Contract sprayers and farmers with small, steep or wet fields must treat crops where a tractor can't go. They need a battery-powered crop-spraying drone, a multirotor aircraft that carries 20 litres and packs down for transport. A specialist maker will build 1,500 a year and sell them through farm-machinery dealers, who also repair them with hand tools. It is a middle-priced machine: cost matters, but so do days lost in the season.

One person carries it in a pickup, sets it up without tools, and refills the tank and changes the battery between flights. It works in dust, rain, pesticide and liquid fertiliser, and is rinsed with a hose every day. The pilot must be able to change the droplet size in flight, see ahead, and rely on the aircraft to sense obstacles and its height over the crop.

It must take the battery that dealers already stock: 14 cells, 51.8 V, 20 Ah, 8 kg, with a body of 220 x 100 mm. The pack is lowered in from above and plugs downward.

| Target | Value |
|---|---|
| Payload | 20 kg |
| Mass with battery, tank empty | 35 kg at most |
| Open, over the rotors | 2.6 x 2.6 m at most |
| Packed | 0.9 m wide, 1.0 m long, 0.8 m high at most |
| Continuous electrical power | 7.2 kW |
| Flight at full load, 20% of charge left | 6 min at least |
| Greatest thrust over take-off weight | 1.6 at least |
| Spray flow | 13 L/min at least |
| Hand force on any latch | 40 N at most |
| Parking slope, tank full | 15 degrees at least |

---

## What 20 litres asks of the rotors

I aim for 31.5 kg with the battery, so take-off mass is 51.5 kg. With four rotors, each lifts 51.5 x 9.81 / 4 = 126 N in hover.

A 1,092 mm propeller sweeps 0.937 m². Ideal hover power is 126^1.5 / √(2 x 1.225 x 0.937) = 0.93 kW. With 68% of the shaft power becoming useful lift, the shaft needs 1.37 kW, which at 2,200 rpm is 5.9 N m. A 1.0 m propeller would need 1.50 kW, more than the 1.44 kW motor gives.

Lift grows with speed squared, so 3,000 rpm gives about 230 N. That load sizes the arms.

## Four main choices

| Choice | Taken | Rejected | Why it loses |
|---|---|---|---|
| Rotors | four | six | In a 2.6 m square, four touching discs sweep 5.3 m² and six in a ring sweep 3.5 m²; six need 23% more power |
| Arm folds | axes leaning 8 degrees, rails pitched 11 | upright axes on the same rails | Stowed tubes would lie 102 mm apart in height; a blade and a tube need 135 |
| Tank | between and over the rails | slung under them | On the same 312 x 264 mm plan it would end about 100 mm above the ground, and the 60 mm filter under it only some 40 mm, among the stubble |
| Spray | spinning discs | pressure nozzles | Droplet size would follow from the nozzle and the flow, and couldn't be set by itself in flight |

Six rotors could survive a motor failure. Four can't, and that hazard stays open. The flight controller must hold the aircraft inside a mapped field kept clear of people, with a margin at the edge that it works out from height and speed. This isn't in the model yet, and the buyer has still to say whether it is enough.

## Arms that stow past each other

The leaning axes make the front arms droop and the rear arms rise when open, which brings their tips within 10 mm of one height. Folded through 123 degrees, front and rear tubes lie about 175 mm apart in height. Rubber-lined clips hold them.

Each arm is a 40 x 36 mm carbon tube. At the socket's mouth, 230 N x 0.454 m = 104 N m on a section modulus of 2,160 mm³ gives 48 MPa.

The leaning axis also lets lift try to turn the fold: 230 N x 0.425 m x sin 8° = 14 N m. Motor torque can add 11, so the lock must hold 25 N m. A toggle with disc springs pulls with 600 N at 70 mm from the pivot, which is 42 N m. The springs take up wear, and the catch pins lie 1.5 mm past centre, so the pull also keeps the buckle shut.

Each hinge root has four M5 screws into the cross beam's end. The lower pair takes about 110 N m / 42.5 mm / 2 = 1.3 kN each, or 91 MPa. The lift also acts 329 mm ahead of or behind the root and twists it: 76 N m / 23.4 mm / 4 = 0.8 kN of shear on each screw.

## Torque at each drive

| Axis | Needs | Has |
|---|---|---|
| Rotor | 5.9 N m in hover, 11 at 3,000 rpm | 6 N m rated, 11 peak, direct drive |
| Spray disc at 7.5 L/min | 0.1 N m at 5,300 rpm | 0.1 N m rated |
| Pump | 12.5 W at 1 bar | 80 W motor |
| Camera tilt | about 0.01 N m | 0.15 N m |

Two 6902 bearings carry each rotor. The lower one takes the lift; the upper floats on a wave spring.

A blade of about 0.13 kg, centred 0.24 m out, pulls with 3.1 kN at 3,000 rpm. A 12 mm steel sleeve holds it, seated in the hub below and in a bridge above.

## Liquid and balance

Two pumps of 7.5 L/min feed one disc each under the rear motors. The main hose has a 7 mm bore and is 1,060 mm long: 0.025 x 1,060/7 x ½ x 1,000 x 3.25² = 20 kPa, a fifth of the pumps' 1 bar, before the fittings.

The tank's centre lies 45 mm ahead of the middle and the battery 150 mm behind it. If the empty aircraft balances at the middle, a full tank moves the centre of mass 20 x 45 / 51.5 = 17 mm.

## Materials and processes at 1,500 a year

| Pieces | Material | Process and what it asks |
|---|---|---|
| Side rails | aluminium 6061-T6 | sawn 60 x 20 x 2 box; sleeves stop the screws crushing it |
| Cross beams | aluminium 6063-T6 | extruded; beads in the section take the root screws |
| Hinge roots, arm sockets, buckles, bells, controller cases | aluminium A380 | die cast with draft; fits on the joints and motors machined |
| Motor bases, leg sockets, clips, blades | PA6-GF30 | injection moulded; thick places cored |
| Nose and tail covers and shells, tip caps | ASA | injection moulded, 2 mm walls |
| Hubs, bridges | aluminium 6061-T6 | milled from flat bar in two set-ups |
| Stator carriers, atomizer cups | aluminium 6061-T6 | turned from bar |
| Tank | HDPE | rotomoulded in one piece, rounded corners |
| Decks, shelves, pump plate | aluminium 5052-H32 | laser cut 2 mm sheet; deck tabs bent |
| Skid hoops | aluminium 6061-T6 | 20 x 1.5 mm tube, bent soft, then aged |
| Lid and collar seals | foam | die cut |

Bought: arm tubes, motor cores and magnets, bearings, pumps, flowmeter, valves, filter, battery and socket, flight controller, radio, radars, camera and fasteners.

## Leads that cross a fold

The battery feeds a power board in the tail. Two 16 mm² leads a pole share 139 A. That board feeds the rear arms, and two buses along the rails feed a hub board in the nose for the front arms.

One need is missed here: a short in an arm feed or a bus has only the pack's protection behind it. Each feed and each bus needs a fuse at its battery end that carries full thrust yet blows before the wire overheats; its rating is to be worked out.

Each arm's harness passes the rail, the fold and the tube, turns back inside the tip cap, and reaches a speed controller on top of the tube, in the rotor's downwash. The spray hoses take the same way through the rear folds.

## Assembly and repair

1. Join rails, beams, hinge roots and clips; add the landing gear.
2. Build each arm with motor and controller, then pin it and its lock to the root.
3. Hang the atomizers; fit shelves, boards and decks.
4. Lower in the tank with its pumps and connect it.
5. Close the shells and covers, fit tip caps and propellers, and lower in the battery.

A motor comes off by four M4 screws, once its controller is lifted off the lead plugs; a blade after two M6 bolts and the bridge. The pump module hangs on four screws under the tank.

## Check against the brief

| Target | Verdict |
|---|---|
| Payload 20 kg | Not shown: hover takes 1.37 of each motor's 1.44 kW on an assumed 68%, and more in hot, thin air. Measure it, and enlarge the motor if it overheats. The scale ends at 18 L; the last two litres stand near the top, so capacity is to be tested by filling |
| Mass | To be weighed: the aim of 31.5 kg leaves 3.5 kg in hand |
| Open size | Met: about 2.36 x 2.28 m |
| Packed size | Met: about 0.77 m wide over the folded blades, 0.86 m long over the open buckles, under 0.7 m high |
| Power | To be tested for heating: 139 A x 51.8 V = 7.2 kW, through a socket rated 150 A |
| Flight time | To be tested: 1,036 Wh x 0.8 / 7.2 kW = 6.9 min |
| Thrust ratio | To be tested: 4 x 230 / 505 = 1.8 |
| Spray flow | To be tested: pumps rated 15 L/min together |
| Latch force | To be tested: 600 N x 1.5 mm / 105 mm = 9 N to open a buckle before friction, estimated 17 N with it and 20 N to shut it; the lid catches and the battery's latch are to be measured too |
| Parking slope | Met: 199 mm half-track under a centre of mass at about 450 mm gives 24 degrees |
| Battery fit | Missed: 220.6 mm between the guides for a 220 mm pack leaves 0.3 mm a side, and the pack's ribs leave as little fore and aft of each guide. The tolerances of pack, guides and frame can use that up. The guides must be thinner and narrower by amounts worked out from these, and the socket must be free to shift as far as the pack then can |
| Droplet size in flight | Met in part: disc speed is adjustable, but 15,000 rpm is possible only up to about 1.3 L/min, and at 6.5 L/min about 6,100. The droplets wanted there must be agreed with the buyer, and set the disc motor's power |
| Sensing and view | Obstacle radar, height radar and tilting camera fitted; to be tested. The obstacle radar looks only ahead: other directions need radars too, or must be barred in flight |
| One person, no tools | To be tried: arms, lids and battery need no tool, but loading means lifting 31.5 - 8 = 23.5 kg, or a ramp |
| Daily rinsing | To be tested: potted controllers, coated boards, closed bays with drains; likewise dust, rain, and what pesticide and fertiliser do to plastics, seals and metals |
| Price | Not costed; to be worked out before release |

Still open:
- Hover with a full tank uses nearly all of the motors' continuous rating. In hot, thin air they would exceed it until some liquid was out. The flight controller must then set a smaller fill from air temperature and pressure, and land again if the hover power is still too high. I have yet to ask the buyer whether less than 20 kg will do on such days; if not, the motors must be stronger.
- Only pivot friction holds the stowed blades, and no brake their hub. Each arm needs a blade holder.
- The moulded blades need a fatigue test, because lift bends them on top of the 3.1 kN pull.

Not yet in the model that follows, and all needed before release:
- fuses for arms and buses
- guides and socket with room for every pack
- holders for the stowed blades
- the flight controller's hold inside the mapped field
- radars for the other directions, or a bar on flying in them

design.py (build123d, millimetres) builds the pieces and their assembly, and ends with product, the parts list, where each made piece names the folder of its shop programs. Its other words: bodies: what moves as one, the first standing still; joins: how the copies of a body hold; joints: a tree, each at 0 in the pose drawn; stops: copies that meet at the end of a range; springs: their two ends; order: each copy with the way it comes from, and how far; show: about six seconds of the product at work; bends: pressed aside as the other moves; limbs: a latch, tab or flap that bends as part of its piece; carries: the load of its use; yearly: how many are made in a year; spec: the ratings, loads, sizes and flows of such a product; drives: what moves each axis; tools: tool points with their payload; balances: it walks, flies, swims or balances; harnesses: wires and cables with their ends, holds and runs, cut to length. Part 1 of 4:

FILE: design.py
"""Folding 20 litre crop-spraying quadcopter. Nose toward -y, the aircraft's left toward +x."""

from functools import cache
from math import asin, atan2, cos, degrees, radians, sin, sqrt, tan

from build123d import *


SIDES = (1, -1)  # left, right
ENDS = (-1, 1)  # nose, tail
CORNERS = [(side, end) for end in ENDS for side in SIDES]
CLEAR = {3: 3.4, 4: 4.5, 5: 5.5, 6: 6.6}  # clearance holes
PILOT = {2.9: 2.3, 3.9: 3.1}  # holes for thread-forming screws
SLEEVE = {4: 5.5, 5: 6.5}  # holes for the sleeves that keep screws from crushing the rails
CLINCH, WALL = 5.4, 2  # hole for an M4 clinch nut; usual wall


def grid(a, b, x=0, y=0):
    """The four corners, a and b to each side of (x, y)."""
    return [(x + i * a, y + j * b) for j in SIDES for i in SIDES]


def circle_of(count, r, start=0):
    return [(r * cos(radians(start + 360 * k / count)), r * sin(radians(start + 360 * k / count))) for k in range(count)]


def point(frame, x=0, y=0, z=0):
    return (frame * Pos(x, y, z)).position


def way(frame, x=0, y=0, z=0):
    return (point(frame, x, y, z) - frame.position).normalized()


def level(z):
    return [(0, 0, z), (1, 0, z), (0, 1, z)]


def facing(origin, z_dir, x_dir=None):
    return Plane(origin, x_dir=x_dir, z_dir=z_dir).location


# Centre frame
RAIL_X, RAIL_W, RAIL_H, RAIL_L = 140, 20, 60, 630
RAIL_IN, RAIL_OUT = RAIL_X - RAIL_W / 2, RAIL_X + RAIL_W / 2
FRAME_Z, FRAME_PITCH, FOLD_TILT = 408, 11, 8
ROOT_STATION, CLIP_STATION, WHIP_STATION = 268, 62, -150  # along the rail
ROOT_BOLTS, CABLE_HOLE = grid(18, 15), 24
BEAM_W, BEAM_H, BEAM_FLANGE, BEAM_WINDOWS = 50, 48, 4, (15, 44, 90)  # a window on each side for battery or tank, bus, and link leads
PILLARS, PILLAR_L, SHELF_SCREWS = [(-112, -7), (-46, 7), (46, 7), (112, -7)], 20, [(-104, 4), (-30, -6), (30, -6), (104, 4)]
MID_BEAM_AT, MID_PORTS = (0, 86, 401), (-10, 10)
GUIDE_AT, GUIDE_W, GUIDE_H, GUIDE_T, GUIDE_SCREWS = (150, 408), 40, 64, 19.7, [(-11, -9), (11, -9)]
GUIDE_FLARE = (8, 18)  # the lead-in across the bay: wide, high
CLIP_SCREWS = (-11, 11)
FRAME = Pos(0, 0, FRAME_Z) * Rot(X=-FRAME_PITCH)


def on_rail(station, side, end):
    """On the rail's outer face: X outward, Y toward the nose or tail, Z along the fold axis."""
    return Pos(point(FRAME, side * RAIL_OUT, end * station)) * Rot(X=FOLD_TILT) * facing((0, 0, 0), (0, 0, side * end), (side, 0, 0))


ROOTS = [on_rail(ROOT_STATION, *corner) for corner in CORNERS]
CLIPS = [on_rail(CLIP_STATION, side, end) * Rot(X=90 - 90 * side) for side, end in CORNERS]
BEAMS = [Pos(point(FRAME, 0, end * ROOT_STATION)) * Rot(X=90 - 90 * end) for end in ENDS]
BAYS = [Pos(beam.position) * Rot(Z=90 - 90 * end) for beam, end in zip(BEAMS, ENDS)]  # upright, Y toward the nose or tail
GUIDES = [facing((side * RAIL_IN, *GUIDE_AT), (-side, 0, 0), (0, -side, 0)) for side in SIDES]

# Arms
PIVOT, ARM_ANGLE, ARM_L, TUBE_OFFSET = (55, -25), 36.5, 554, 34
TUBE_D, TUBE_WALL, TUBE_START, TUBE_END = 40, 2, 36, 26
JOINT_X, HINGE_H, EAR_GAP, SOCKET_EAR = 26, 55, 44.4, 21.1
SOCKET_END, SOCKET_PEG, SOCKET_PAD = 100, 80, 25
# The lock is a toggle: shut, the catch pin lies past the draw bolt's axis, and 600 N of disc springs hold both the joint and the buckle shut.
DRAW_Y, PAST_CENTRE = 70, 1.5
BUCKLE_PIN, CATCH_PIN, BUCKLE_PIVOT = (14, DRAW_Y), (41, DRAW_Y + PAST_CENTRE), (60, DRAW_Y)
BUCKLE_W, BUCKLE_BOSS, CLAW_GAP, CLAW_SEAT, CATCH_L = 40.6, 17, 22, 6.2, 22
DRAW_L, EYE_D, EYE_W, STACK_L, WASHER_T = 70, 14, 7, 6.4, 1.6
TRUNNION_D, TRUNNION_FLAT, TRUNNION_SEAT, TRUNNION_HOLE = 10, 3.5, 14, 6.2
SPRING_L = BUCKLE_PIVOT[0] - BUCKLE_BOSS / 2 - WASHER_T - BUCKLE_PIN[0] - EYE_D / 2 + 0.05
BASE_L, BASE_FLOOR, BASE_TOP, BASE_PEGS, CHANNEL = 56, -27, 36, (-21, 21), 24
CAP_L, CAP_SCREWS = 28, [(18, -20), (-18, -20)]
ARMS = [root * Pos(*PIVOT) * Rot(Z=ARM_ANGLE) for root in ROOTS]
FOLD = 123
CLIP_SEAT = Axis.X.located(CLIPS[2].inverse() * ARMS[2] * Rot(Z=-FOLD) * Pos(0, TUBE_OFFSET)).intersect(Plane.XZ)  # on the folded tube's axis


def arm_tip(arm):
    """On the tube's axis under the motor: X outward, Y level."""
    out = way(arm, 1)
    return facing(point(arm, ARM_L, TUBE_OFFSET), Vector(0, 0, 1) - out * out.Z, out)


TIPS = [arm_tip(arm) for arm in ARMS]
BASE_FACE = {end: Pos(0, 0, BASE_TOP) * Rot(Y=lean) for end, lean in zip(ENDS, (-2, 4.5))}  # the face angle is moulded in

# Motors and propellers
MOTOR_D, MOTOR_H, FAN_D, STATOR_D, STATOR_H, STATOR_Z, STATOR_BORE = 104, 51, 116, 96, 20, 13, 34
SLOTS, POLES, BEARING_Z, BELL_Z, LEAD_OUT = 24, 28, (6, 29), 40, 45
MOTOR_BOLTS, HUB_BOLTS, FAN_BOLTS = grid(16, 31), circle_of(4, 15.5, 45), circle_of(6, 42)
BLADE_PIVOT, PROP_R, HUB_T, HUB_H, HUB_BLOCK, ROOT_T, BRIDGE_T, BRIDGE_RIB, BLADE_EDGE = 42, 546, 16, 27, (42, 36), 9.4, 4, 2, 0.9
# The bolts clamp hub, sleeves and bridge into one frame. A disc spring under each root presses it up on the bridge, the way that lift does.
PIVOT_D, HUB_SEAT, BRIDGE_SEAT, DISC_SPRING_H, THRUST_T, HUB_FLOOR = 12, 4, 2, 1.1, 1.5, 9
BLADE_Z = HUB_T + DISC_SPRING_H + THRUST_T + ROOT_T / 2
BRIDGE_Z = BLADE_Z + ROOT_T / 2 + THRUST_T
BLADE_SLEEVE_L, BLADE_PIVOTS = BRIDGE_Z - HUB_T + HUB_SEAT + BRIDGE_SEAT, [(side * BLADE_PIVOT, 0) for side in SIDES]
SPIN = (-1, 1, 1, -1)  # 1: anticlockwise from above
PROP_ANGLE = (80, 96, 38, 137)
# From the pivot: span, leading edge, trailing edge, thickness, pitch angle
BLADE_ROWS = [(6, 13.5, -13.5, 6, 0), (22, 16.5, -17.5, 6, 2), (45, 18.5, -26.5, 5.8, 10), (75, 22, -43, 5.5, 16), (115, 25, -54, 5.1, 16),
              (160, 25, -53, 4.8, 14), (210, 24, -50, 4.4, 12), (260, 23, -46, 4, 10), (310, 22, -41, 3.7, 8.5), (360, 20, -36, 3.4, 7.5),
              (405, 17, -31, 3.1, 6.5), (445, 13, -27, 2.8, 6), (478, 8, -23, 2.4, 5.5), (PROP_R - BLADE_PIVOT, 0, -20, 2, 5)]
MOTORS = [tip * BASE_FACE[end] for tip, (_, end) in zip(TIPS, CORNERS)]
ROTORS = [motor * Rot(Z=angle - degrees(atan2(way(motor, 1).Y, way(motor, 1).X))) for motor, angle in zip(MOTORS, PROP_ANGLE)]
HUBS = [rotor * Pos(Z=MOTOR_H) for rotor in ROTORS]
BLADE_PINS = [hub * Rot(Z=turn) * Pos(BLADE_PIVOT) for hub in HUBS for turn in (0, 180)]

# Speed controllers
ESC_X, ESC_L, ESC_W, TRAY_Z, TRAY_TOP, ESC_Z = -128, 116, 54, TUBE_D / 2, 38, 44
ESC_SCREWS, STRAP_SCREWS, WINDOW_X, BOARD_T = grid(52.2, 21.2), grid(17, 32), -47, 1.6
TERMINALS, FET_X = [(-40, 15), (-40, -15), (21.5, -16), (21.5, 0), (21.5, 16)], (10, 33)  # plus, minus and the three phases
SIGNAL_AT, JACK_D, JACK_DROP, BULLET_D, POTTING_T, FET_H, GAP_PAD_T = (-50.4, 0), 7.4, 8, 5.5, 4, 2.2, 1
VOLTS, SPRAY_AMPS, POWER_PLUGS, BATTERY_STUDS = 51.8, 1.5, (-64, -38, 38, 64), [(10, -21), (20.5, -7)]
MOTOR_AMPS, PHASE_AMPS, PHASE_PEAK = 33, 50, 92  # 1440 W at 85%; 6 and 11 N m at 0.119 N m/A
BUS_AMPS = MOTOR_AMPS + SPRAY_AMPS + 0.5
BATTERY_AMPS = 2 * (BUS_AMPS + MOTOR_AMPS + SPRAY_AMPS)
ESCS = [tip * Pos(ESC_X) for tip in TIPS]

# Atomizers
STALK_TOP, STALK_PIN, CUP_TOP, CUP_D, CUP_H, CUP_FLOOR, DISC_D = -38, -46, -152, 56, 42, 13, 76
HOSE_D, HOSE_BORE, DROP, MOUNT_T = 10, 7, (44, -7), 4
ATOMIZERS = [tip * Pos(Z=BASE_FLOOR) for tip in TIPS[2:]]
CUPS = [atomizer * Pos(Z=CUP_TOP - CUP_H) * Rot(Z=degrees(atan2(DROP[1], DROP[0]))) for atomizer in ATOMIZERS]

# Landing gear
SKID_D, SKID_WALL, SKID_R, SKID_X, SKID_Z, SPLAY = 20, 1.5, 40, 199, 22, 8.3
SKID_SIDE = [(-418, 105), (-392, SKID_Z), (-305, SKID_Z), (-188, 122), (65, 122), (182, SKID_Z), (268, SKID_Z), (292, 105)]  # y, z of the corners
REAR_KNEE_X, CROSS_Z, FOOT_Y = 178, 80, (-341, 217)
LEG_STATION, LEG_BOLTS = {-1: -256, 1: 185}, {-1: (-306, -222), 1: (149, 233)}
LEG_X, LEG_DROP, LEG_GRIP, LEG_PIN, LEG_FLANGE = 135, 10, 44, 32, 4.5


def hoop_points(side):
    """The corners of a skid hoop, from the front leg's top to the rear leg's."""
    tops = [point(FRAME, side * LEG_X, LEG_STATION[end], -RAIL_H / 2 - LEG_DROP) for end in ENDS]
    low = [Vector(side * (SKID_X - (z - SKID_Z) * tan(radians(SPLAY))), y, z) for y, z in SKID_SIDE[:-1]]
    return [tops[0], *low, Vector(side * REAR_KNEE_X, *SKID_SIDE[-1]), tops[1]]


def leg_top(side, end):
    """At the hoop's end: Z down the leg, X across the aircraft."""
    top, knee = hoop_points(side)[::-end][:2]
    down = (knee - top).normalized()
    return facing(top, down, Vector(1, 0, 0) - down * down.X)


def tee(side, end):
    """Where a cross tube meets the hoop: X up the hoop's slope, the cross tube toward +Y."""
    low, high = hoop_points(side)[::-end][3:5]
    return facing(low + (high - low) * ((CROSS_Z - low.Z) / (high.Z - low.Z)), (high - low).cross(Vector(-side, 0, 0)), high - low)


LEGS = [leg_top(*corner) for corner in CORNERS]
TEES = [tee(*corner) for corner in CORNERS]
TEE_ANGLE = way(TEES[0], 1).get_angle(Vector(-1, 0, 0))
TEE_SCREWS, TEE_GAP, TEE_WEB = [(20, 18.5), (-17, 18.5)], 0.2, 4
TEE_BOLTS = [frame * Pos(*screw) * Rot(X=90 + 90 * side * end) for frame, (side, end) in zip(TEES, CORNERS) for screw in TEE_SCREWS]
CROSS_L = 2 * round(TEES[0].position.X - 12)
FOOT_SCREWS, FOOT_EAR, FOOT_BORE = (15, -15), 4, SKID_D - 1
FEET = [facing((side * SKID_X, y, SKID_Z), (half, 0, 0), (0, half, 0)) for y in FOOT_Y for side in SIDES for half in (side, -side)]

# Tank and spray module. A facet is three points of a flat face on the left; the right is its mirror image.
TANK_WALL, TANK_R, TANK_PARTING, TANK_FLOOR = 3.5, 12, 494, 268
TICK_Y, TICK_LEVELS = -80, (496.5, 509, 521.5, 534, 547, 561)  # 13 to 18 litres
SHOULDER = [tuple(point(FRAME, x, y, RAIL_H / 2)) for x, y in ((0, 0), (100, 0), (0, 100))]
TANK_HAUNCH = [[tuple(point(FRAME, *at)) for at in ((128.5, 0, RAIL_H / 2), (128.5, 1, RAIL_H / 2), (127.5, 0, RAIL_H / 2 - 1))], [(142, 0, 0), (142, 1, 0), (142, 0, 1)],
               [(0, -166, 0), (1, -166, 0), (0, -166, 1)], [(0, 72, 0), (1, 72, 0), (0, 72, 1)], level(390), level(510)]
TANK_UPPER = [SHOULDER, [(0, 66, 425), (50, 66, 425), (0, 90, 447)], [(156, 0, 494), (156, 50, 494), (150, 0, 430)], [(156, 0, 494), (156, 50, 494), (153, 0, 560)],
              [(0, -176, 494), (50, -176, 494), (0, -174, 440)], [(0, -176, 494), (50, -176, 494), (0, -172, 560)],
              [(0, 88.5, 494), (50, 88.5, 494), (0, 87, 420)], [(0, 88.5, 494), (50, 88.5, 494), (0, 87, 560)],
              [(0, 0, 594), (0, 50, 594), (150, 0, 577)], [(0, -174, 544), (50, -174, 544), (0, -142, 582)], [(0, 91, 542), (50, 91, 542), (0, 58, 582)]]
TANK_CHEEK = [[tuple(point(FRAME, *at)) for at in ((150, 0, 44), (150, 1, 44), (151, 0, 45))], [tuple(Vector(p) + (0, 0, 6)) for p in SHOULDER], [(164, 0, 494), (164, 50, 494), (161, 0, 430)], [(164, 0, 494), (164, 50, 494), (162, 0, 530)],
              [(162, 0, 526), (162, 50, 526), (140, 0, 552)], [(164, -140, 494), (130, -166, 494), (164, -137, 440)], [(164, -140, 494), (130, -166, 494), (164, -100, 540)],
              [(164, 62, 494), (130, 86, 494), (164, 58, 420)], [(164, 62, 494), (130, 86, 494), (164, 28, 540)], [(0, -160, 0), (1, -160, 0), (0, -160, 1)], [(0, 80, 0), (1, 80, 0), (0, 80, 1)], level(556)]
TANK_HUMP = [level(603), [(50, -170, 603), (100, -170, 560), (25, -100, 603)], [(0, -173, 520), (50, -173, 520), (0, -166, 600)], level(510),
             [(120, 0, 510), (120, 1, 510), (118, 0, 550)], [(0, 30, 510), (1, 30, 510), (0, 28, 550)]]
TANK_LOWER = [[(121, 0, 450), (121, 50, 450), (117, 0, 268)], [(0, -173, 470), (50, -173, 470), (0, -169, 300)], [(0, -169, 288), (50, -169, 288), (0, -151, TANK_FLOOR)],
              level(TANK_FLOOR), [(0, -24, TANK_FLOOR), (50, -24, TANK_FLOOR), (0, 56, 303)],
              [(0, 56, 303), (50, 56, 303), (0, 76, 336)], [(0, 76, 336), (50, 76, 336), (0, 78, 450)], level(500)]
NECK_AT, NECK_LEAN, NECK_W, NECK_L, MOUTH_W, MOUTH_L = (104, -45, 610), 14, 86, 170, 52, 136
NECKS = [Pos(side * NECK_AT[0], *NECK_AT[1:]) * Rot(Y=side * NECK_LEAN) for side in SIDES]
GASKET_T, GASKET_GAP, INSERT_HOLE, INSERT_HEAD = 4, 2.8, 5, 7  # the inserts' heads stop the foam at 30% of squeeze
COLLARS = [neck * Pos(Z=GASKET_GAP) for neck in NECKS]
COLLAR_SCREWS, LID_W, LID_L, LID_H, LID_HINGE, RIM_H, VENT = grid(33, 45), 96, 180, 20, (97, 9), 15.3, (0, 61)
BARB, LID_LIP = [(-90.2, 20.85), (-87.3, 20.25)], [(-89.4, 20.6), (-86.5, 20)]  # both undercut 12 degrees, so that the seal's push draws the catch in
TANK_STUDS, STUD_X, STUD_L, TANK_PIN, TANK_BUSH = (-112, 24), 120.5, 7, 25, 14  # the tank rests on its shoulders; its screws slide in rubber bushes
SUMP, SUMP_HOLE, SUMP_SCREWS = Pos(0, -102, TANK_FLOOR), 24, grid(20, 28)
SUMP_BOSS, SUMP_FLANGE, BOWL_H, RING_R, RING_CORD = 44, 4, 46, 17, 4  # the filter seals on the tank itself, and the plate stays dry
LEVEL = facing((0, -169.3, 313), (0, -170, -4), (1, 0, 0))
PUMP_PLATE, PUMP_DROP, PUMP_X, PORT_X, METER_Y = SUMP * Pos(Z=-GASKET_GAP - 2), 24, 26, 41, 62
PUMP_SCREWS, METER_SCREWS = (48, 84), [(24, 74), (-24, 74)]

# Covers
NOSE_SEAM, TAIL_SEAM, COVER_R = 504, 400, 5
NOSE_BACK = [(0, -179, 504), (50, -179, 504), (0, -182, 590)]
NOSE_ROOF = [[(161, -200, 504), (161, -300, 504), (160, -200, 530)], [(161, -370, 504), (60, -406, 504), (60, -405, 520)], [(160, -369, 511), (60, -405, 511), (60, -392, 529)],
             [(160, -369, 513), (160, -290, 530), (150, -290, 540)], [(148, -356, 523), (60, -392, 529), (60, -288, 572)], [(148, -356, 523), (160, -280, 531), (60, -288, 572)],
             [(160, -280, 531), (160, -180, 534), (60, -288, 572)], NOSE_BACK, level(440)]
NOSE_RIDGE = [[(0, -288, 590), (50, -288, 590), (0, -180, 596)], [(0, -288, 590), (50, -288, 590), (0, -412, 525)], [(0, -412, 525), (50, -412, 525), (0, -423, 510)],
              [(0, -424, 504), (50, -424, 504), (0, -423, 520)], [(54, -424, 504), (74, -399, 504), (53, -423, 522)], [(52, -288, 590), (54, -412, 525), (98, -288, 552)],
              [(52, -288, 590), (52, -180, 596), (98, -288, 552)], [(0, -180, 504), (50, -180, 504), (0, -183, 590)], [(125, 0, 0), (125, 1, 0), (125, 0, 1)], level(450)]
NOSE_BROW = [level(601), [(0, -204, 601), (1, -204, 601), (0, -214, 592)], [(30, 0, 601), (30, 1, 601), (40, 0, 592)], [(0, -185, 580), (1, -185, 580), (0, -186, 601)], level(575)]
NOSE_BLEND = [level(556), [(126, 0, 556), (126, 1, 556), (136, 0, 538)], [(0, -262, 556), (1, -262, 556), (0, -276, 538)], [(0, -240, 556), (1, -240, 556), (0, -230, 538)], level(520)]  # from the ridge to the domes
NOSE_TUB = [[(161, -200, 504), (161, -300, 504), (158, -200, 430)], [(161, -370, 504), (60, -406, 504), (60, -402, 435)], [(158, -366, 436), (60, -402, 436), (60, -380, 420)],
            [(158, -300, 436), (158, -200, 436), (138, -200, 420)], level(420), [(0, -200, 0), (1, -200, 0), (0, -200, 1)], level(540)]
NOSE_CHIN = [[(0, -424, 504), (50, -424, 504), (0, -420, 404)], [(54, -424, 504), (74, -399, 504), (50, -420, 404)], level(402),
             [(46, -400, 402), (46, -350, 402), (72, -400, 432)], [(0, -340, 402), (50, -340, 402), (0, -310, 425)], [(0, -300, 0), (1, -300, 0), (0, -300, 1)], [(90, 0, 0), (90, 1, 0), (90, 0, 1)], level(530)]
TAIL_ROOF = [[(161, 200, 400), (161, 300, 400), (160, 200, 426)], [(161, 342, 400), (75, 382, 400), (75, 381, 420)], [(0, 382, 400), (50, 382, 400), (0, 381, 420)],
             [(0, 172, 400), (50, 172, 400), (0, 174, 436)], level(437), [(160, 200, 425), (160, 300, 425), (132, 200, 437)],
             [(0, 300, 437), (50, 300, 437), (0, 381, 414)], [(160, 341, 407), (75, 381, 411), (110, 300, 436)], level(360)]
TAIL_TUB = [[(161, 200, 400), (161, 300, 400), (158, 200, 330)], [(161, 342, 400), (75, 382, 400), (75, 379, 345)], [(0, 382, 400), (50, 382, 400), (0, 379, 345)],
            [(0, 379, 327), (50, 379, 327), (0, 369, 318)], [(158, 300, 340), (158, 200, 340), (134, 200, 318)], [(158, 340, 327), (75, 379, 327), (75, 370, 318)],
            level(318), [(0, 200, 0), (1, 200, 0), (0, 200, 1)], level(440)]
NOSE_FLOOR, CHIN_FLOOR, TAIL_FLOOR, TUB_START, TUB_HALF, ROOT_CLEAR = 420, 402, 318, 240, 116, 331
BUMP, BUMP_TOP = (133, -251), 575
DECK_T, TAB_X, TAB_Z = 2, 158, 12
DECKS = [Pos(Z=bay.position.Z + BEAM_H / 2 + PILLAR_L) for bay in BAYS]
SHELVES = [bay * Pos(Z=-BEAM_H / 2 - DECK_T) for bay in BAYS]
TABS, TUB_SCREWS = {-1: (-205, -290), 1: (250, 290)}, [(100, 34), (-100, 34), (100, 72), (-100, 72)]
RADAR, RADAR_SCREWS = facing((0, -422.1, 457), (0, -100, -4), (1, 0, 0)), grid(39, 35)
CAMERA, CAMERA_DROP, CAMERA_SCREWS = Pos(0, -376, CHIN_FLOOR), 43, [(17, 0), (-17, 0)]
ALTIMETER, ALTIMETER_SCREWS, ALTIMETER_LEAD = Pos(0, 310, TAIL_FLOOR), [(40, 0), (-40, 0)], (20, -12)
BATTERY, BATTERY_W, BATTERY_L, SOCKET_Y = Pos(0, 150, GUIDE_AT[1] + GUIDE_H / 2), 220, 100, 226


# ---------------------------------------------------------------- Sketches and features

CUT, KEEP = Mode.SUBTRACT, Mode.INTERSECT


def rect(w, h, r=0, x=0, y=0):
    return outline([(x - w / 2, y - h / 2), (x + w / 2, y - h / 2), (x + w / 2, y + h / 2), (x - w / 2, y + h / 2)], r)


def outline(corners, r=0):
    """A polygon, its corners rounded by r or by a third number of their own."""
    flat = [corner[:2] for corner in corners]
    turn = sum(a[0] * b[1] - a[1] * b[0] for a, b in zip(flat, flat[1:] + flat[:1]))
    face = Face(Wire.make_polygon(flat if turn > 0 else flat[::-1]))
    for x, y, radius in ((*corner, r)[:3] for corner in corners):
        if radius:
            face = face.fillet_2d(radius, [face.vertices().sort_by_distance((x, y, 0))[0]])
    return face


def both_sides(half):
    """Corners for +x, completed by their mirror images."""
    return half + [(-x, *rest) for x, *rest in half[::-1]]


def disc(d, x=0, y=0):
    return Face(Wire.make_circle(d / 2, Plane((x, y, 0))))


def pad(sketch, start, end, draft=0, on=Plane.XY, mode=Mode.ADD):
    """Extrudes a sketch between two heights over a plane; with draft it narrows toward the end."""
    prism = Solid.extrude(sketch.face(), (0, 0, end - start))
    if draft:
        prism = prism.draft(prism.faces() - prism.faces().filter_by(Plane.XY), Plane.XY, draft if end > start else -draft)
    add((on.location if isinstance(on, Plane) else on) * Pos(Z=start) * prism, mode=mode)


def pocket(sketch, start, end, draft=0, on=Plane.XY):
    pad(sketch, start, end, draft, on, CUT)


def bosses(d, centres, start, end, draft=0, on=Plane.XY, mode=Mode.ADD):
    """Round pads, d across at the start."""
    frame, length = on.location if isinstance(on, Plane) else on, abs(end - start)
    boss = Solid.make_cone(d / 2, d / 2 - length * tan(radians(draft)), length) if draft else Solid.make_cylinder(d / 2, length)
    add([frame * Pos(x, y, start) * Rot(X=180 * (end < start)) * boss for x, y in centres], mode=mode)


def holes(d, centres, start, end, draft=0, on=Plane.XY):
    bosses(d, centres, start, end, draft, on, CUT)


def turned(profile, on=Location(), mode=Mode.ADD):
    """Revolves (radius, height) corners about Z."""
    add(on * Solid.revolve(Plane.XZ * outline(profile), 360, Axis.Z), mode=mode)


def faceted(facets, inside, r, wall=0):
    """The convex body within the facets and their mirror images, its edges rounded by r; with wall, the room inside it."""
    core = Solid.make_box(1200, 1200, 1200, Plane((-600, -600, -100)))
    for facet in facets:
        a, b, c = map(Vector, facet)
        out = (b - a).cross(c - a).normalized()
        out *= 1 if out.dot(a - inside) > 0 else -1
        at = a - out * r
        for side in SIDES[:1 + (abs(out.X) > 1e-6)]:
            core = core.split(Plane((side * at.X, at.Y, at.Z), z_dir=(side * out.X, out.Y, out.Z)), Keep.BOTTOM)
    return core.offset_3d([], r - wall, kind=Kind.ARC)


CENTRE = [(0, 0)]


# ---------------------------------------------------------------- Covers


def cover_screws(end):
    """Across, through the cover's sides into the tabs of its deck."""
    return [(y, DECKS[end > 0].position.Z + TAB_Z) for y in TABS[end]]


def tub_screws(end):
    return [tuple(point(SHELVES[end > 0], *screw))[:2] for screw in TUB_SCREWS]


@cache
def nose_form(wall=0):
    with BuildPart() as form:
        for facets, y, z in ((NOSE_ROOF, -300, 510), (NOSE_RIDGE, -300, 510), (NOSE_BROW, -195, 590), (NOSE_BLEND, BUMP[1], 540)):
            add(faceted(facets, (0, y, z), COVER_R, wall))
        for side in SIDES:  # domes over the satellite antennas
            turned([(0, 515), (22 - wall, 515), (15 - wall, BUMP_TOP - wall, 4 - wall), (0, BUMP_TOP - wall)], Pos(side * BUMP[0], BUMP[1]) * Rot(Z=90))
    return form.part


@cache
def make_nose_cover(drilled=True):
    with BuildPart() as cover:
        add(nose_form())
        add(nose_form(WALL), mode=CUT)
        split(bisect_by=Plane.XY.offset(NOSE_SEAM))
        if drilled:
            holes(CLEAR[4], cover_screws(-1), -170, 170, on=Plane.YZ)
    return cover.part


@cache
def tub_form(end, wall=0):
    """Set back round the hinge roots and legs."""
    with BuildPart() as form:
        for facets in (NOSE_TUB, NOSE_CHIN) if end < 0 else (TAIL_TUB,):
            add(faceted(facets, (0, 340 * end, 410 - 50 * end), COVER_R, wall))
        floor = NOSE_FLOOR if end < 0 else TAIL_FLOOR
        recess = [(200, 0), (200, end * (ROOT_CLEAR + wall)), (TUB_HALF - wall, end * (ROOT_CLEAR + wall), 5 + wall), (TUB_HALF - wall, end * (TUB_START + wall), 8 - wall)]
        pocket(outline(both_sides(recess)), floor - 1, floor + 125, 1)
    return form.part


def tub_notches(end):
    """Where the shell's inner walls stop under the beam and, in the nose, under the deck."""
    beam = BAYS[end > 0].position
    under_beam = (rect(260, BEAM_W + 24, 0, 0, beam.Y - end * 10), beam.Z + 50, beam.Z - BEAM_H / 2 - 0.3, 1)
    return [under_beam] + [(rect(260, 100, 0, 0, DECK_SPAN[-1][0] + 49), NOSE_SEAM + 1, DECKS[0].position.Z - 0.5, 3)] * (end < 0)


def radar_notch():
    return outline(both_sides([(31, 428, 3), (33, NOSE_SEAM + 1)]))


def tail_notches():
    """Over the rails and the deck, each with its height."""
    return [(rect(RAIL_W + 4, 16, 0, side * RAIL_X, 174), 7) for side in SIDES] + [(rect(110, 44, 0, 0, 233), 3.2)]


def tub(end, seam, floor):
    """A lower shell that closes the bay up to its beam, with four wells for its screws and two drains."""
    add(tub_form(end))
    add(tub_form(end, WALL), mode=CUT)
    pocket(rect(400, 1000), seam, seam + 60)
    for notch in tub_notches(end):
        pocket(*notch)
    holes(3, [(side * 100, end * (TUB_START + 12)) for side in SIDES], floor + WALL, floor, 2)
    shelf = SHELVES[end > 0].position.Z
    bosses(15, tub_screws(end), floor + 1, shelf, 3)
    holes(11, tub_screws(end), floor, shelf - WALL, 3)
    holes(CLEAR[4], tub_screws(end), floor, shelf)


@cache
def make_nose_shell(drilled=True):
    with BuildPart() as shell:
        tub(-1, NOSE_SEAM, NOSE_FLOOR)
        pocket(radar_notch(), 410, 430, on=Plane.XZ)  # the radar's body passes here
        camera_y = CAMERA.position.Y
        bosses(7, [(x, camera_y) for x, _ in CAMERA_SCREWS], CHIN_FLOOR + 1, CHIN_FLOOR + 8, 1)
        holes(PILOT[2.9], [(x, camera_y) for x, _ in CAMERA_SCREWS], CHIN_FLOOR, CHIN_FLOOR + 8)
        holes(14, [(0, camera_y - 6)], CHIN_FLOOR, CHIN_FLOOR + 3)  # camera lead
        if drilled:
            holes(CLEAR[3], RADAR_SCREWS, 1, -4, on=RADAR)
    return shell.part


@cache
def tail_form(wall=0):
    with BuildPart() as form:
        add(faceted(TAIL_ROOF, (0, 280, 405), COVER_R, wall))
        bay = [(118 + wall, 100), (118 + wall, 204 + wall, 6 + wall), (44 + wall, 204 + wall, 6 - wall), (44 + wall, 248 + wall, 6 + wall)]
        pocket(outline(both_sides(bay)), 445, 350, 1)  # round the battery and its socket
    return form.part


@cache
def make_tail_cover(drilled=True):
    with BuildPart() as cover:
        add(tail_form())
        add(tail_form(WALL), mode=CUT)
        split(bisect_by=Plane.XY.offset(TAIL_SEAM))
        for notch, height in tail_notches():
            pocket(notch, TAIL_SEAM, TAIL_SEAM + height, 3)
        if drilled:
            holes(CLEAR[4], cover_screws(1), 150, 170, on=Plane.YZ)
            holes(CLEAR[4], cover_screws(1), -150, -170, on=Plane.YZ)
    return cover.part


@cache
def make_tail_shell():
    with BuildPart() as shell:
        tub(1, TAIL_SEAM, TAIL_FLOOR)
        bosses(7, ALTIMETER_SCREWS, 1, 8, 1, ALTIMETER)
        holes(PILOT[2.9], ALTIMETER_SCREWS, 0, 8, on=ALTIMETER)
        holes(14, [ALTIMETER_LEAD], 0, 3, on=ALTIMETER)  # height radar's lead
    return shell.part


# ---------------------------------------------------------------- Tank


@cache
def tank_form(wall=0):
    with BuildPart() as neck:
        pad(rect(NECK_W + 2 - 2 * wall, NECK_L + 4 - 2 * wall, 26 - wall, *NECK_AT[:2]), 520, 640, 1.5)
        split(bisect_by=Plane(NECKS[0]).offset(-wall), keep=Keep.BOTTOM)
        fillet(neck.faces().sort_by(Axis.Z)[-1].edges(), 6 - wall)
    with BuildPart() as form:
        add(faceted(TANK_UPPER, (0, -40, 500), TANK_R, wall))
        add([neck.part, neck.part.mirror(Plane.YZ)])
        fillet(form.edges(Select.NEW), 3 + wall)
        for facets, height in ((TANK_CHEEK, 500), (TANK_HUMP, 540), (TANK_LOWER, 400), (TANK_HAUNCH, 460)):
            add(faceted(facets, (0, -40, height), TANK_R, wall))
    return form.part


@cache
def tank_outside():
    with BuildPart() as outside:
        add(tank_form())
        for side in SIDES:
            with BuildPart(mode=CUT):  # the scale
                for z in TICK_LEVELS:
                    pad(rect(14, 2, 0, TICK_Y, z), side * 148, side * 166, on=Plane.YZ)
                add(Pos(-side * 0.4) * tank_form(), mode=CUT)
    return outside.part


def tank_studs():
    return [tuple(point(FRAME, 0, station, 8))[1:] for station in TANK_STUDS]


@cache
def make_tank():
    with BuildPart() as tank:
        add(tank_outside())
        add(tank_form(TANK_WALL), mode=CUT)
        for neck in NECKS:
            pocket(rect(MOUTH_W, MOUTH_L, 12), 1, -6, on=neck)
            holes(INSERT_HOLE, COLLAR_SCREWS, 1, -8, on=neck)
        holes(SUMP_HOLE, CENTRE, -1, 6, on=SUMP)
        holes(INSERT_HOLE, SUMP_SCREWS, -1, 6, on=SUMP)
        holes(12, CENTRE, 1, -6, on=LEVEL)
        holes(9, tank_studs(), -RAIL_IN, RAIL_IN, on=Plane.YZ)
    return tank.part


def hinge_lugs(inner, foot, back=0):
    """Two lugs for the lid's pin, 4 thick, standing on the face at the height foot."""
    y, z = LID_HINGE
    tip = z + (4.5 if z > foot else -4.5)
    for side in SIDES:
        pad(rect(4, 10 + back, 1, side * (inner + 2), y - back / 2), foot, tip, 0.6)


def barb_window():
    return rect(25, 3.6, 0, 0, -88.7)


@cache
def make_neck_collar(drilled=True):
    with BuildPart() as collar:
        pad(rect(LID_W - 2, LID_L - 2, 25), 0, 3)
        pad(outline(both_sides([(18, 86), (18, 102)]), 1), 0, 3)
        pad(rect(30, 14, 2, 0, -LID_L / 2 + 3), 0, 3)
        pad(rect(MOUTH_W + 6, MOUTH_L + 6, 15), 3, RIM_H, 1)  # the rim that the seal bears on
        pocket(rect(MOUTH_W + 1, MOUTH_L + 1, 12.5), RIM_H, 3, 1)
        pocket(rect(MOUTH_W - 5, MOUTH_L - 5, 9.5), 0, 3)  # leaves a ledge for the basket
        hinge_lugs(14, 3)
        catch = [(-92.5, 3), (-90.5, 3), *BARB, (BARB[1][0], 21.2), (-91, 28), (-91.6, 28)]  # sprung, with a lead-in
        with BuildPart():
            pad(outline(catch), -13, 13, on=Plane.YZ)
            pad(rect(24, 200), 3, 30, 1, mode=KEEP)
        pocket(barb_window(), 0, 3)
        holes(CLEAR[3], COLLAR_SCREWS, 0, 3)
        if drilled:
            holes(3, [LID_HINGE], -20, 20, on=Plane.YZ)
    return collar.part


@cache
def make_lid(drilled=True):
    with BuildPart() as lid:
        pad(rect(LID_W, LID_L, 26), 4, LID_H, 2)
        chamfer(lid.faces().sort_by(Axis.Z)[-1].edges(), 0.6)
        pocket(rect(LID_W - 2 * WALL, LID_L - 2 * WALL, 24), 4, LID_H - WALL, 2)
        pad(outline([(-89.45, LID_H - 1), *LID_LIP, (LID_LIP[1][0], LID_H - 1)]), -14, 14, on=Plane.YZ)
        for side in SIDES:  # two long grooves stiffen the top
            pad(rect(20, 124, 8, side * 12.5), LID_H - 1, LID_H - 7, 15)
            pocket(rect(16, 120, 6, side * 12.5), LID_H, LID_H - 5, 15)
        with BuildPart():  # the seal is stretched over this spigot
            pad(rect(MOUTH_W + 0.08, MOUTH_L + 0.08, 12.04) - rect(MOUTH_W - 2.6, MOUTH_L - 2.6, 10.7), LID_H - WALL, LID_H - WALL - 2.4)
        pad(rect(44.6, 14, 1, 0, LID_HINGE[0] - 2), LID_H - WALL, LID_H)
        pad(rect(44.6, 2, 0, 0, LID_L / 2 - 0.8), LID_H - WALL, 4, 0.6)
        hinge_lugs(18.3, LID_H - WALL, 3.4)
        pocket(rect(36.6, 14, 0, 0, LID_HINGE[0] + 1), 4, LID_H)
        holes(6, [VENT], LID_H - WALL, LID_H)  # for the vent valve
        if drilled:
            holes(3.2, [LID_HINGE], -24, 24, on=Plane.YZ)
    return lid.part


def flat_seal(width, holes_at=()):
    with BuildPart() as seal:
        with BuildSketch():
            RectangleRounded(MOUTH_W + 2 * width, MOUTH_L + 2 * width, 12 + width)
            RectangleRounded(MOUTH_W, MOUTH_L, 12, mode=CUT)
            for centre in holes_at:
                add(disc(INSERT_HEAD, *centre), mode=CUT)
        extrude(amount=GASKET_T)
    return seal.part


@cache
def make_lid_seal():
    return flat_seal(12)


@cache
def make_collar_gasket():
    return flat_seal(15, COLLAR_SCREWS)


# ---------------------------------------------------------------- Landing gear


def skid_hoop(side):
    with BuildPart() as hoop:
        with BuildLine() as path:
            FilletPolyline(*hoop_points(side), radius=SKID_R)
        with BuildSketch(Plane(leg_top(side, -1))):
            Circle(SKID_D / 2)
            Circle(SKID_D / 2 - SKID_WALL, mode=CUT)
        sweep(path=path.wire())
        for end in ENDS:
            holes(4.2, [(0, LEG_PIN)], -12, 12, on=leg_top(side, end) * Plane.YZ.location)
    return hoop.part


@cache
def make_left_skid():
    return skid_hoop(1)


@cache
def make_right_skid():
    return skid_hoop(-1)


@cache
def make_cross_tube():
    with BuildPart() as tube:
        with BuildSketch(Plane.YZ):
            Circle(SKID_D / 2)
            Circle(SKID_D / 2 - SKID_WALL, mode=CUT)
        extrude(amount=CROSS_L / 2, both=True)
    return tube.part


def leg_flange(side, end):
    """The rail's underside, as the leg socket sees it."""
    return leg_top(side, end).inverse() * FRAME * Pos(side * RAIL_X, 0, -RAIL_H / 2)


@cache
def leg_socket(side, end, drilled=True):
    flange, bolts = leg_flange(side, end), [(0, station) for station in LEG_BOLTS[end]]
    first, last = (station + reach for station, reach in zip(LEG_BOLTS[end], (-9, 9)))
    corners = [point(flange, side * x, y, -2) for x, y in ((9, first), (9, last), (-19, last), (-19, first))]
    with BuildPart() as socket:
        pad(outline([(p.X, p.Y) for p in corners], 6), -60, 40, 0.6)
        split(bisect_by=Plane(flange).offset(-LEG_FLANGE))
        turned([(0, -30), (14.2, -30), (13.4, LEG_GRIP, 1), (0, LEG_GRIP)])
        with BuildPart():  # a web fore and aft
            pad(outline([(-21, -40), (21, -40), (20, 8), (12, 30), (-12, 30), (-20, 8)]), -3, 3, on=Plane.YZ)
            pad(rect(4, 60), -40, 30, 0.6, mode=KEEP)
        split(bisect_by=Plane(flange), keep=Keep.BOTTOM)
        turned([(0, -30), (8.9, -30), (9.2, 0), (10.12, 0), (10.52, LEG_GRIP - 1), (11, LEG_GRIP), (0, LEG_GRIP)], mode=CUT)
        if drilled:
            holes(CLEAR[5], bolts, 1, -LEG_FLANGE - 1, on=flange)
            holes(4.2, [(0, LEG_PIN)], -16, 16, on=Plane.YZ)
    return socket.part


def make_front_left_leg_socket(drilled=True):
    return leg_socket(1, -1, drilled)


def make_front_right_leg_socket(drilled=True):
    return leg_socket(-1, -1, drilled)


def make_rear_left_leg_socket(drilled=True):
    return leg_socket(1, 1, drilled)


def make_rear_right_leg_socket(drilled=True):
    return leg_socket(-1, 1, drilled)


def tee_branches():
    """The frames along the hoop, both ways, and along the cross tube, each with the length that the clamp covers."""
    return [(Rot(Z=angle) * Rot(Y=90), length) for angle, length in ((0, 28), (180, 28), (TEE_ANGLE, 42))]


@cache
def make_tee_half():
    with BuildPart() as half:
        (along, length), _, (across, reach) = tee_branches()
        turned([(0, -length - 1), (13, -length), (13, length), (0, length + 1)], along)
        turned([(0, 0), (12.8, 0), (12.8, reach), (0, reach + 1)], across)
        pad(outline([(-25, 0), (27, 0), (27, 24), (13, 36), (-7, 36), (-24, 24)], 4), TEE_GAP, TEE_WEB, 2)
        holes(SKID_D, CENTRE, -40, 40, on=along)
        holes(SKID_D, CENTRE, 2, 50, on=across)
        holes(CLEAR[4], TEE_SCREWS, 0, TEE_WEB)
        split(bisect_by=Plane.XY.offset(TEE_GAP))
    return half.part


@cache
def make_tee_counter_half():
    with BuildPart() as half:
        add(make_tee_half())
        mirror(about=Plane.YZ, mode=Mode.REPLACE)
    return half.part


@cache
def make_foot_half():
    with BuildPart() as half:
        side_view = outline([(-17, -SKID_Z), (17, -SKID_Z), (17, -10), (0, 28, 6), (-17, -10)], 1)
        pad(side_view, 0, FOOT_EAR)
        pad(outline(both_sides([(17, -SKID_Z), (17, -10), (8, 10)]), 2), 0, 14)
        pocket(disc(FOOT_BORE), -20, 20, on=Plane.YZ)
        holes(CLEAR[3], [(0, y) for y in FOOT_SCREWS], 0, 14)
        holes(8, [(0, FOOT_SCREWS[1])], FOOT_EAR, 14)
        for x in (-12, -6, 0, 6, 12):  # tread
            pocket(rect(2, 3, 0, x, -SKID_Z), 0, 14)
    return half.part


# ---------------------------------------------------------------- Propellers


def airfoil(row, hand, skin, over=0):
    """One side of a blade's section, from the leading edge: the top (skin = 1), the underside (-1) or the camber line (0)."""
    x, lead, trail, thickness, pitch = row
    points = []
    for k in range(9):
        u = (k / 8) ** (2 if skin else 1)
        y = lead + over + (trail - lead - 2 * over) * u
        z = skin * (1.3 * (thickness - 0.3) * sqrt(u) * (1 - u) + BLADE_EDGE / 2 * u) + min(pitch, 8) / 50 * (lead - y) * (y - trail) / (lead - trail)
        points.append(Vector(x, hand * y, z + y * tan(radians(pitch))))
    return Edge.make_spline(points, parameters=list(range(9)))


def blade_coring():
    return [disc(5.2, *centre) for centre in circle_of(10, 11.6)[2:-1]] + [Rot(Z=turn) * rect(7.6, 4, 1.9, 12.6) for turn in (-36, 0, 36)]


@cache
def blade(hand):
    with BuildPart() as part:
        skins = [(airfoil(row, hand, 1), airfoil(row, hand, -1)) for row in BLADE_ROWS]
        loft([Face(Wire([top, Edge.make_line(top @ 1, bottom @ 1), bottom])) for top, bottom in skins])
        turned([(0, -ROOT_T / 2), (16.6, -ROOT_T / 2), (17, -ROOT_T / 2 + 0.4), (17.1, 0), (17, ROOT_T / 2 - 0.4), (16.6, ROOT_T / 2), (0, ROOT_T / 2)], Rot(Z=180))
        holes(PIVOT_D + 0.15, CENTRE, -ROOT_T, ROOT_T)
        pocket(rect(2, 8, 0, -18.02), -ROOT_T, ROOT_T)  # a flat for the gate
        for core in blade_coring():
            pocket(core, -ROOT_T / 2, 0.8, 2)
    return part.part


def make_anticlockwise_blade():
    return blade(1)


def make_clockwise_blade():
    return blade(-1)


def hub_outline():
    return outline(both_sides([(24, -18.5), (BLADE_PIVOT + 14, -13, 11), (BLADE_PIVOT + 14, 13, 11), (24, 18.5)]), 20)


def hub_block():
    """The folded blades stop on its corners."""
    return rect(*HUB_BLOCK, 4)


@cache
def make_hub():
    with BuildPart() as hub:
        pad(hub_outline(), 0, HUB_T)
        pad(hub_block(), HUB_T, HUB_H)
        holes(20, CENTRE, 0, HUB_H)  # centres on the shaft's head
        holes(CLEAR[4], HUB_BOLTS, 0, HUB_FLOOR)
        holes(8, HUB_BOLTS, HUB_FLOOR, HUB_H)
        holes(6, BLADE_PIVOTS, 0, HUB_T)
        holes(PIVOT_D, BLADE_PIVOTS, HUB_T - HUB_SEAT, HUB_T)  # the sleeves take the blades' pull
    return hub.part


def bridge_outline():
    """Waisted, so that the hub's screws pass it."""
    half = [(16, -7, 8), (27, -13, 8), (BLADE_PIVOT + 13, -13, 12)]
    return outline(both_sides(half + [(x, -y, r) for x, y, r in half[::-1]]))


def bridge_rib():
    return rect(2 * BLADE_PIVOT + 18, 12, 5.5)


@cache
def make_bridge():
    with BuildPart() as bridge:
        pad(bridge_outline(), 0, BRIDGE_T)
        pad(bridge_rib(), BRIDGE_T, BRIDGE_T + BRIDGE_RIB)
        holes(CLEAR[6], BLADE_PIVOTS, 0, BRIDGE_T + BRIDGE_RIB)
        holes(PIVOT_D, BLADE_PIVOTS, 0, BRIDGE_SEAT)
    return bridge.part


def blade_sleeve_profile():
    r = PIVOT_D / 2 - 0.02
    return [(r - 0.3, 0), (r, 0.3), (r, BLADE_SLEEVE_L - 0.3), (r - 0.3, BLADE_SLEEVE_L)]


@cache
def make_blade_sleeve():
    with BuildPart() as sleeve:
        turned([(CLEAR[6] / 2, 0), *blade_sleeve_profile(), (CLEAR[6] / 2, BLADE_SLEEVE_L)])
    return sleeve.part


# ---------------------------------------------------------------- Arm folds


def in_root(x, y):
    """A point of the open arm, as its root sees it."""
    return tuple(point(Pos(*PIVOT) * Rot(Z=ARM_ANGLE), x, y))[:2]


ROOT_FLOOR, EAR_START, DOWEL_SEAT = 7, 42, 5.97
ROOT_TRUSS = [[(6, -31), (42, -31), (6, -6)], [(8, 0), (45, -24), (45, -16), (59, -10), (59, 0)], [(8, 5), (58, 5), (38, 31)], [(6, 10), (27, 29), (17, 34), (17, 53), (6, 54)]]


@cache
def make_hinge_root(machined=True):
    with BuildPart() as root:
        plan = [(0, -37), (65, -35.5, 10), (*in_root(JOINT_X, 12), 2), (*in_root(JOINT_X, 76), 3), (22, 60, 3), (2.4, 61), (0, 61)]
        pad(outline(plan), -HINGE_H / 2, HINGE_H / 2)
        pocket(rect(94, 43.4, 4, 12), 72, ROOT_FLOOR, 1.2, Plane.YZ)
        for y, floor in ((-37, 13), (61, 9)):  # the hose passes on one side, the draw bolt swings out on the other
            pocket(rect(20, 43.4, 0, y), 72, floor, 1.2, Plane.YZ)
        for face in (-HINGE_H / 2, HINGE_H / 2):
            for corners in ROOT_TRUSS:
                pocket(outline(corners, 1.5), face, face * 0.9, 5)
        holes(CABLE_HOLE + 0.6, CENTRE, ROOT_FLOOR, 0, 4, Plane.YZ)
        if machined:
            pocket(rect(40, 120, 0, EAR_START + 20), -EAR_GAP / 2, EAR_GAP / 2)
            holes(CLEAR[5], ROOT_BOLTS, 0, ROOT_FLOOR, on=Plane.YZ)
            holes(8, [PIVOT], -30, 30)
            holes(DOWEL_SEAT, [in_root(*BUCKLE_PIN)], -30, 30)
    return root.part


SOCKET_FLANGE = JOINT_X + 6


@cache
def make_arm_socket(machined=True):
    along = Pos(0, TUBE_OFFSET) * Rot(Y=90)
    with BuildPart() as socket:
        pad(rect(90, HINGE_H, 3, TUBE_OFFSET + 1), JOINT_X, SOCKET_FLANGE, 1, Plane.YZ)
        turned([(0, 30), (24.8, 30), (24.4, 62), (23.8, 63), (23.1, SOCKET_END, 1), (0, SOCKET_END)], along)
        pad(rect(2 * SOCKET_PAD + 1.4, 14, 2, TUBE_OFFSET), 30, SOCKET_PEG + 8, 0.8, Plane.YZ)  # pads for the locating screws
        for side in SIDES:
            with BuildPart():  # ear
                pad(outline([(JOINT_X, -10), (-11, -9.4, 9), (-11, 9, 11), (JOINT_X, 22)]), -30, 30)
                pad(rect(70, 8.6, 0, 6, side * (SOCKET_EAR - 3.5)), JOINT_X, -12, 1, Plane.YZ, KEEP)
            for z, thickness, foot in ((24, 5.4, [(47.5, 62, 7), (30, 50)]), (8, 4.6, [(49, 56), (30, 56)])):
                with BuildPart():  # two lugs for each catch pin
                    pad(outline([(30, 78.5), (47.5, 78, 6), *foot]), -30, 30)
                    pad(rect(40, thickness, 0, 62, side * z), 30, 50, 1, Plane.YZ, KEEP)
        pocket(rect(24, 11, 3, DRAW_Y + 6), SOCKET_FLANGE + 1, JOINT_X, 2, Plane.YZ)  # room for the draw bolt
        turned([(0, JOINT_X), (17.8, JOINT_X), (18.2, TUBE_START + 0.4), (18.8, TUBE_START + 0.4), (19.7, SOCKET_END), (0, SOCKET_END)], along, CUT)
        if machined:
            turned([(0, TUBE_START), (20.05, TUBE_START), (20.05, SOCKET_END - 0.5), (20.55, SOCKET_END), (0, SOCKET_END)], along, CUT)
            for side in SIDES:
                pocket(rect(30, 80, 0, -3), side * SOCKET_EAR, side * 30)
            holes(10, CENTRE, -30, 30)
            holes(DOWEL_SEAT, [CATCH_PIN], -30, 30)
            holes(5, [(SOCKET_PEG, 0)], 0, -70, on=Plane.XZ)
    return socket.part


def buckle_profile():
    """The handle along the tube, with the foot that stops on the socket's sleeve."""
    return outline([(64, 70), (92, 65.2, 1.5), (93, 57.25, 1), (97, 57.2, 1), (98, 64.7, 1.5), (130, 62, 10), (146, 66, 1), (145.5, 69, 1), (130, 65.5, 10), (95, 69.4, 20), (64, 75.5)])


def claw_gap():
    return rect(40, CLAW_GAP, 0, DRAW_Y), CATCH_PIN[0] - 6, BUCKLE_PIVOT[0] - 3.5, 0.7, Plane.YZ


def claw_seat():
    return rect(20, CLAW_SEAT, 3, CATCH_PIN[0] - 6.95, CATCH_PIN[1])


def buckle_windows():
    """Room for the disc springs and the nut, and for their swing under the trunnion."""
    return [(rect(25, 14.4, 1, BUCKLE_PIVOT[0] + 15.5), -55, -85, 1, Plane.XZ), (rect(10, 14, 1, 4.7), 15, 0, 1, Plane(Pos(*BUCKLE_PIVOT) * Rot(Z=-22) * Plane.XZ.location))]

@cache
def make_buckle(machined=True):
    x, y = CATCH_PIN
    with BuildPart() as buckle:
        pad(outline([(x - 2.5, y + 6.8, 1.5), (x - 2.5, y), (x - 0.5, y - 6.8, 1.5), (56, DRAW_Y - 5.6), (56, DRAW_Y + 6)]), 0, BUCKLE_W / 2, 1)  # claw
        pocket(*claw_gap())
        pad(buckle_profile(), 0, BUCKLE_W / 2, 1)
        bosses(BUCKLE_BOSS, [BUCKLE_PIVOT], 0, BUCKLE_W / 2, 1)
        holes(TRUNNION_D - 0.6, [BUCKLE_PIVOT], BUCKLE_W / 2, 0, 1)
        pocket(rect(20, CLAW_SEAT - 0.6, 2.7, x + CLAW_SEAT / 2 - 10.3, y), BUCKLE_W / 2, 0, 1)
        mirror(about=Plane.XY)
        for window in buckle_windows():
            pocket(*window)
        if machined:
            holes(TRUNNION_D, [BUCKLE_PIVOT], -30, 30)
            pocket(claw_seat(), -30, 30)
            pocket(rect(20, 30, 0, BUCKLE_PIVOT[0] - 11, DRAW_Y), -CLEAR[6] / 2, CLEAR[6] / 2)  # the slot's end stops the buckle on the bolt
    return buckle.part


def trunnion_profile():
    r, half = TRUNNION_D / 2 - 0.03, BUCKLE_W / 2
    return [(r - 0.5, -half), (r, 0.5 - half), (r, half - 0.5), (r - 0.5, half)]


@cache
def make_trunnion():
    with BuildPart() as trunnion:
        turned([(0, -BUCKLE_W / 2), *trunnion_profile(), (0, BUCKLE_W / 2)])
        pocket(rect(20, TRUNNION_SEAT), TRUNNION_FLAT, 10, on=Plane.YZ)  # for the springs' washer
        holes(TRUNNION_HOLE, CENTRE, -10, 10, on=Plane.YZ)
    return trunnion.part


@cache
def make_buckle_spring():
    return ring(6.6, 9, SPRING_L)  # keeps the open buckle against the nut, and where it is put


@cache
def arm_tube(corner):
    """Roll-wrapped carbon tube, bought cut and drilled."""
    start = ARMS[corner] * Pos(0, TUBE_OFFSET)
    with BuildPart() as tube:
        pad(disc(TUBE_D) - disc(TUBE_D - 2 * TUBE_WALL), TUBE_START, ARM_L + TUBE_END, on=Plane.YZ)
        holes(5.1, [(SOCKET_PEG, 0)], -30, 30, on=Plane.XZ)
        holes(4.2, [(x, 0) for x in BASE_PEGS], -30, 30, on=start.inverse() * TIPS[corner])
    return tube.part


def make_left_arm_tube():
    return arm_tube(0)


def make_right_arm_tube():
    return arm_tube(1)


CLIP_W, CLIP_BORE, CLIP_FOOT = 22, 46, 5


@cache
def make_arm_clip(drilled=True):
    """Drawn flat: X outward from the rail, Y along the fold axis."""
    x, y = CLIP_SEAT.X, CLIP_SEAT.Z
    with BuildPart() as clip:
        strut = [(0, -30), (12, -41.5), (x - 16, y - 16), (x - 16, y + 16)]
        pad(outline([(0, 19), *strut, (CLIP_FOOT, -18.5, 2), (CLIP_FOOT, 19, 1)]), 0, CLIP_W / 2, 0.6)
        bosses(CLIP_BORE + 7, [(x, y)], 0, CLIP_W / 2, 0.6)
        holes(CLIP_BORE + 0.25, [(x, y)], CLIP_W / 2, 0, 0.6)
        pocket(outline([(x + 9, y - 30), (x + 40, y - 30), (x + 40, y + 30), (x + 9, y + 30)]), CLIP_W / 2, 0, 0.6)
        upper, lower = (lambda s: (s, -19.5 + s * (y + 32) / (x - 16))), (lambda s: (s, max(-31.5 + s * (y + 19) / (x - 16), -26.5 - s)))
        for near, far in ((4, 24), (27, 48), (51, x - 20)):  # three windows in the strut
            pocket(outline([lower(near), lower(far), upper(far), upper(near)], 1) - disc(CLIP_BORE + 6.6, x, y), CLIP_W / 2, 0, 0.6)
        mirror(about=Plane.XY)
        if drilled:
            holes(CLEAR[4], [(y, 0) for y in CLIP_SCREWS], 0, CLIP_FOOT, on=Plane.YZ)
    return clip.part


def liner_profile():
    with BuildSketch() as profile:
        Circle(CLIP_BORE / 2)
        Circle(TUBE_D / 2 + 0.1, mode=CUT)
        with Locations((9, 0)):
            Rectangle(30, 60, align=(Align.MIN, Align.CENTER), mode=CUT)
        fillet(profile.vertices(), 0.8)
    return profile.face()


@cache
def make_clip_liner():
    with BuildPart() as liner:
        pad(liner_profile(), -CLIP_W / 2, CLIP_W / 2)
    return liner.part


# ---------------------------------------------------------------- Arm tips

WING_T, WING_SLEEVE, COLLAR_L = 4.5, 7, 7


def cable_channel():
    return outline(both_sides([(CHANNEL / 2, 10), (CHANNEL / 2 + 0.5, 45)]))


def base_panels():
    """A shallow recess in each flank, open toward the tip cap."""
    return [(rect(12, 12, 0, side * 28.7, -9), BASE_L / 2, -14, 0.6, Plane.YZ) for side in SIDES]


@cache
def motor_base(end, machined=True):
    face = BASE_FACE[end]
    with BuildPart() as base:
        pad(outline(both_sides([(20, -39), (29, -27), (29, 27), (20, 39)]), 3), 20, 45, 1)  # the wings under the motor
        split(bisect_by=Plane(face).offset(-WING_T))
        with BuildPart():  # the body round the tube, and a gusset under each wing
            pad(outline(both_sides([(23.5, BASE_FLOOR, 2), (25.5, 45)])), -BASE_L / 2 - 2, BASE_L / 2, on=Plane.YZ)
            pocket(outline([(-BASE_L / 2 - 0.5, 45), (-BASE_L / 2 + 1, -28), (-40, -28), (-40, 45)]), -30, 30, on=Plane.XZ)
            with BuildPart():
                pad(outline(both_sides([(23, 4), (36, 31), (37, 45)])), -3, 3, on=Plane.YZ)
                pad(rect(4, 90), 45, 0, 1, mode=KEEP)
        split(bisect_by=Plane(face), keep=Keep.BOTTOM)
        pocket(rect(10, 100, 0, BASE_L / 2 + 5), 0, 45)
        with BuildPart(mode=CUT):  # ribbed pockets above and below the sleeve
            for side in SIDES:
                for x in (-19, -6.5, 6.5, 19):
                    pad(rect(10.5, 8, 1.5, x, side * 18.7), 42, 8, 1)
                    pad(rect(10.5, 16, 1.5, x, side * 12.7), BASE_FLOOR, -8, 1)
            pad(rect(32, 5.4, 1.5), BASE_FLOOR, -8, 1)
            holes(TUBE_D + 6, CENTRE, -30, 30, on=Plane.YZ)
        turned([(0, 2 - BASE_L / 2), (22.7, 2 - BASE_L / 2), (22.5, 0.3 - BASE_L / 2 - COLLAR_L), (18, -BASE_L / 2 - COLLAR_L), (0, -BASE_L / 2 - COLLAR_L)], Plane.YZ.location)  # collar
        for panel in base_panels():
            pocket(*panel)
        pocket(cable_channel(), -40, 40, on=Plane.YZ)
        holes(TUBE_D - 0.4, CENTRE, BASE_L / 2, -BASE_L / 2 - COLLAR_L - 1, 0.6, Plane.YZ)
        holes(5, [(x, 0) for x in BASE_PEGS], BASE_FLOOR, -15)
        if machined:
            holes(TUBE_D + 0.1, CENTRE, -40, 40, on=Plane.YZ)
            holes(WING_SLEEVE, MOTOR_BOLTS, 1, -WING_T - 1, on=face)
            holes(PILOT[2.9], CAP_SCREWS, BASE_L / 2, BASE_L / 2 - 13, on=Plane.YZ)
    return base.part


def make_front_motor_base(machined=True):
    return motor_base(-1, machined)


def make_rear_motor_base(machined=True):
    return motor_base(1, machined)


COVER_SPAN = (-52, 24)


def cable_cover_profile():
    half = CHANNEL / 2
    return outline(both_sides([(half - 1.5, 31.4, 1), (half - 1.3, 16.95), (half, 16.95), (half - 0.2, 32.6, 2.2)]))


@cache
def make_cable_cover():
    with BuildPart() as cover:
        pad(cable_cover_profile(), *COVER_SPAN, on=Plane.YZ)
    return cover.part


def cap_outline(wall=0):
    return outline(both_sides([(24 - wall, BASE_FLOOR + wall, 5 - wall), (25 - wall, 20), (15 - wall / 2, 32.6 - wall)]), 6 - wall)


def cap_notch():
    """A drain, and the way out for the atomizer's hose and lead."""
    return outline([(-14.6, -1), (-14.3, 23.5, 3), (12.3, 23.5, 3), (12.6, -1)])


@cache
def make_tip_cap():
    """Drawn with Z along the arm and Y up."""
    with BuildPart() as cap:
        pad(cap_outline(), 0, CAP_L, 3)
        chamfer(cap.faces().sort_by(Axis.Z)[-1].edges(), 1.2)
        for side in SIDES:  # a flute on each side of the cable cover's line
            pocket(rect(2.4, 4, 0, side * 9, 34.1), 0, CAP_L, -3)
        pocket(cap_outline(WALL), 0, CAP_L - WALL, 3)
        with BuildPart():
            for x, y in CAP_SCREWS:
                pad(rect(10, 10, 3, x * 1.08, y - 1.6), CAP_L - 1, 0, 0.6)
            pad(cap_outline(1), 0, CAP_L - 1, 3, mode=KEEP)
        holes(3.6, CAP_SCREWS, CAP_L, 0, 0.5)
        pocket(cap_notch(), 18, 30, on=Plane.XZ)
        holes(16, CENTRE, CAP_L - 3, CAP_L)  # lamp lead
    return cap.part
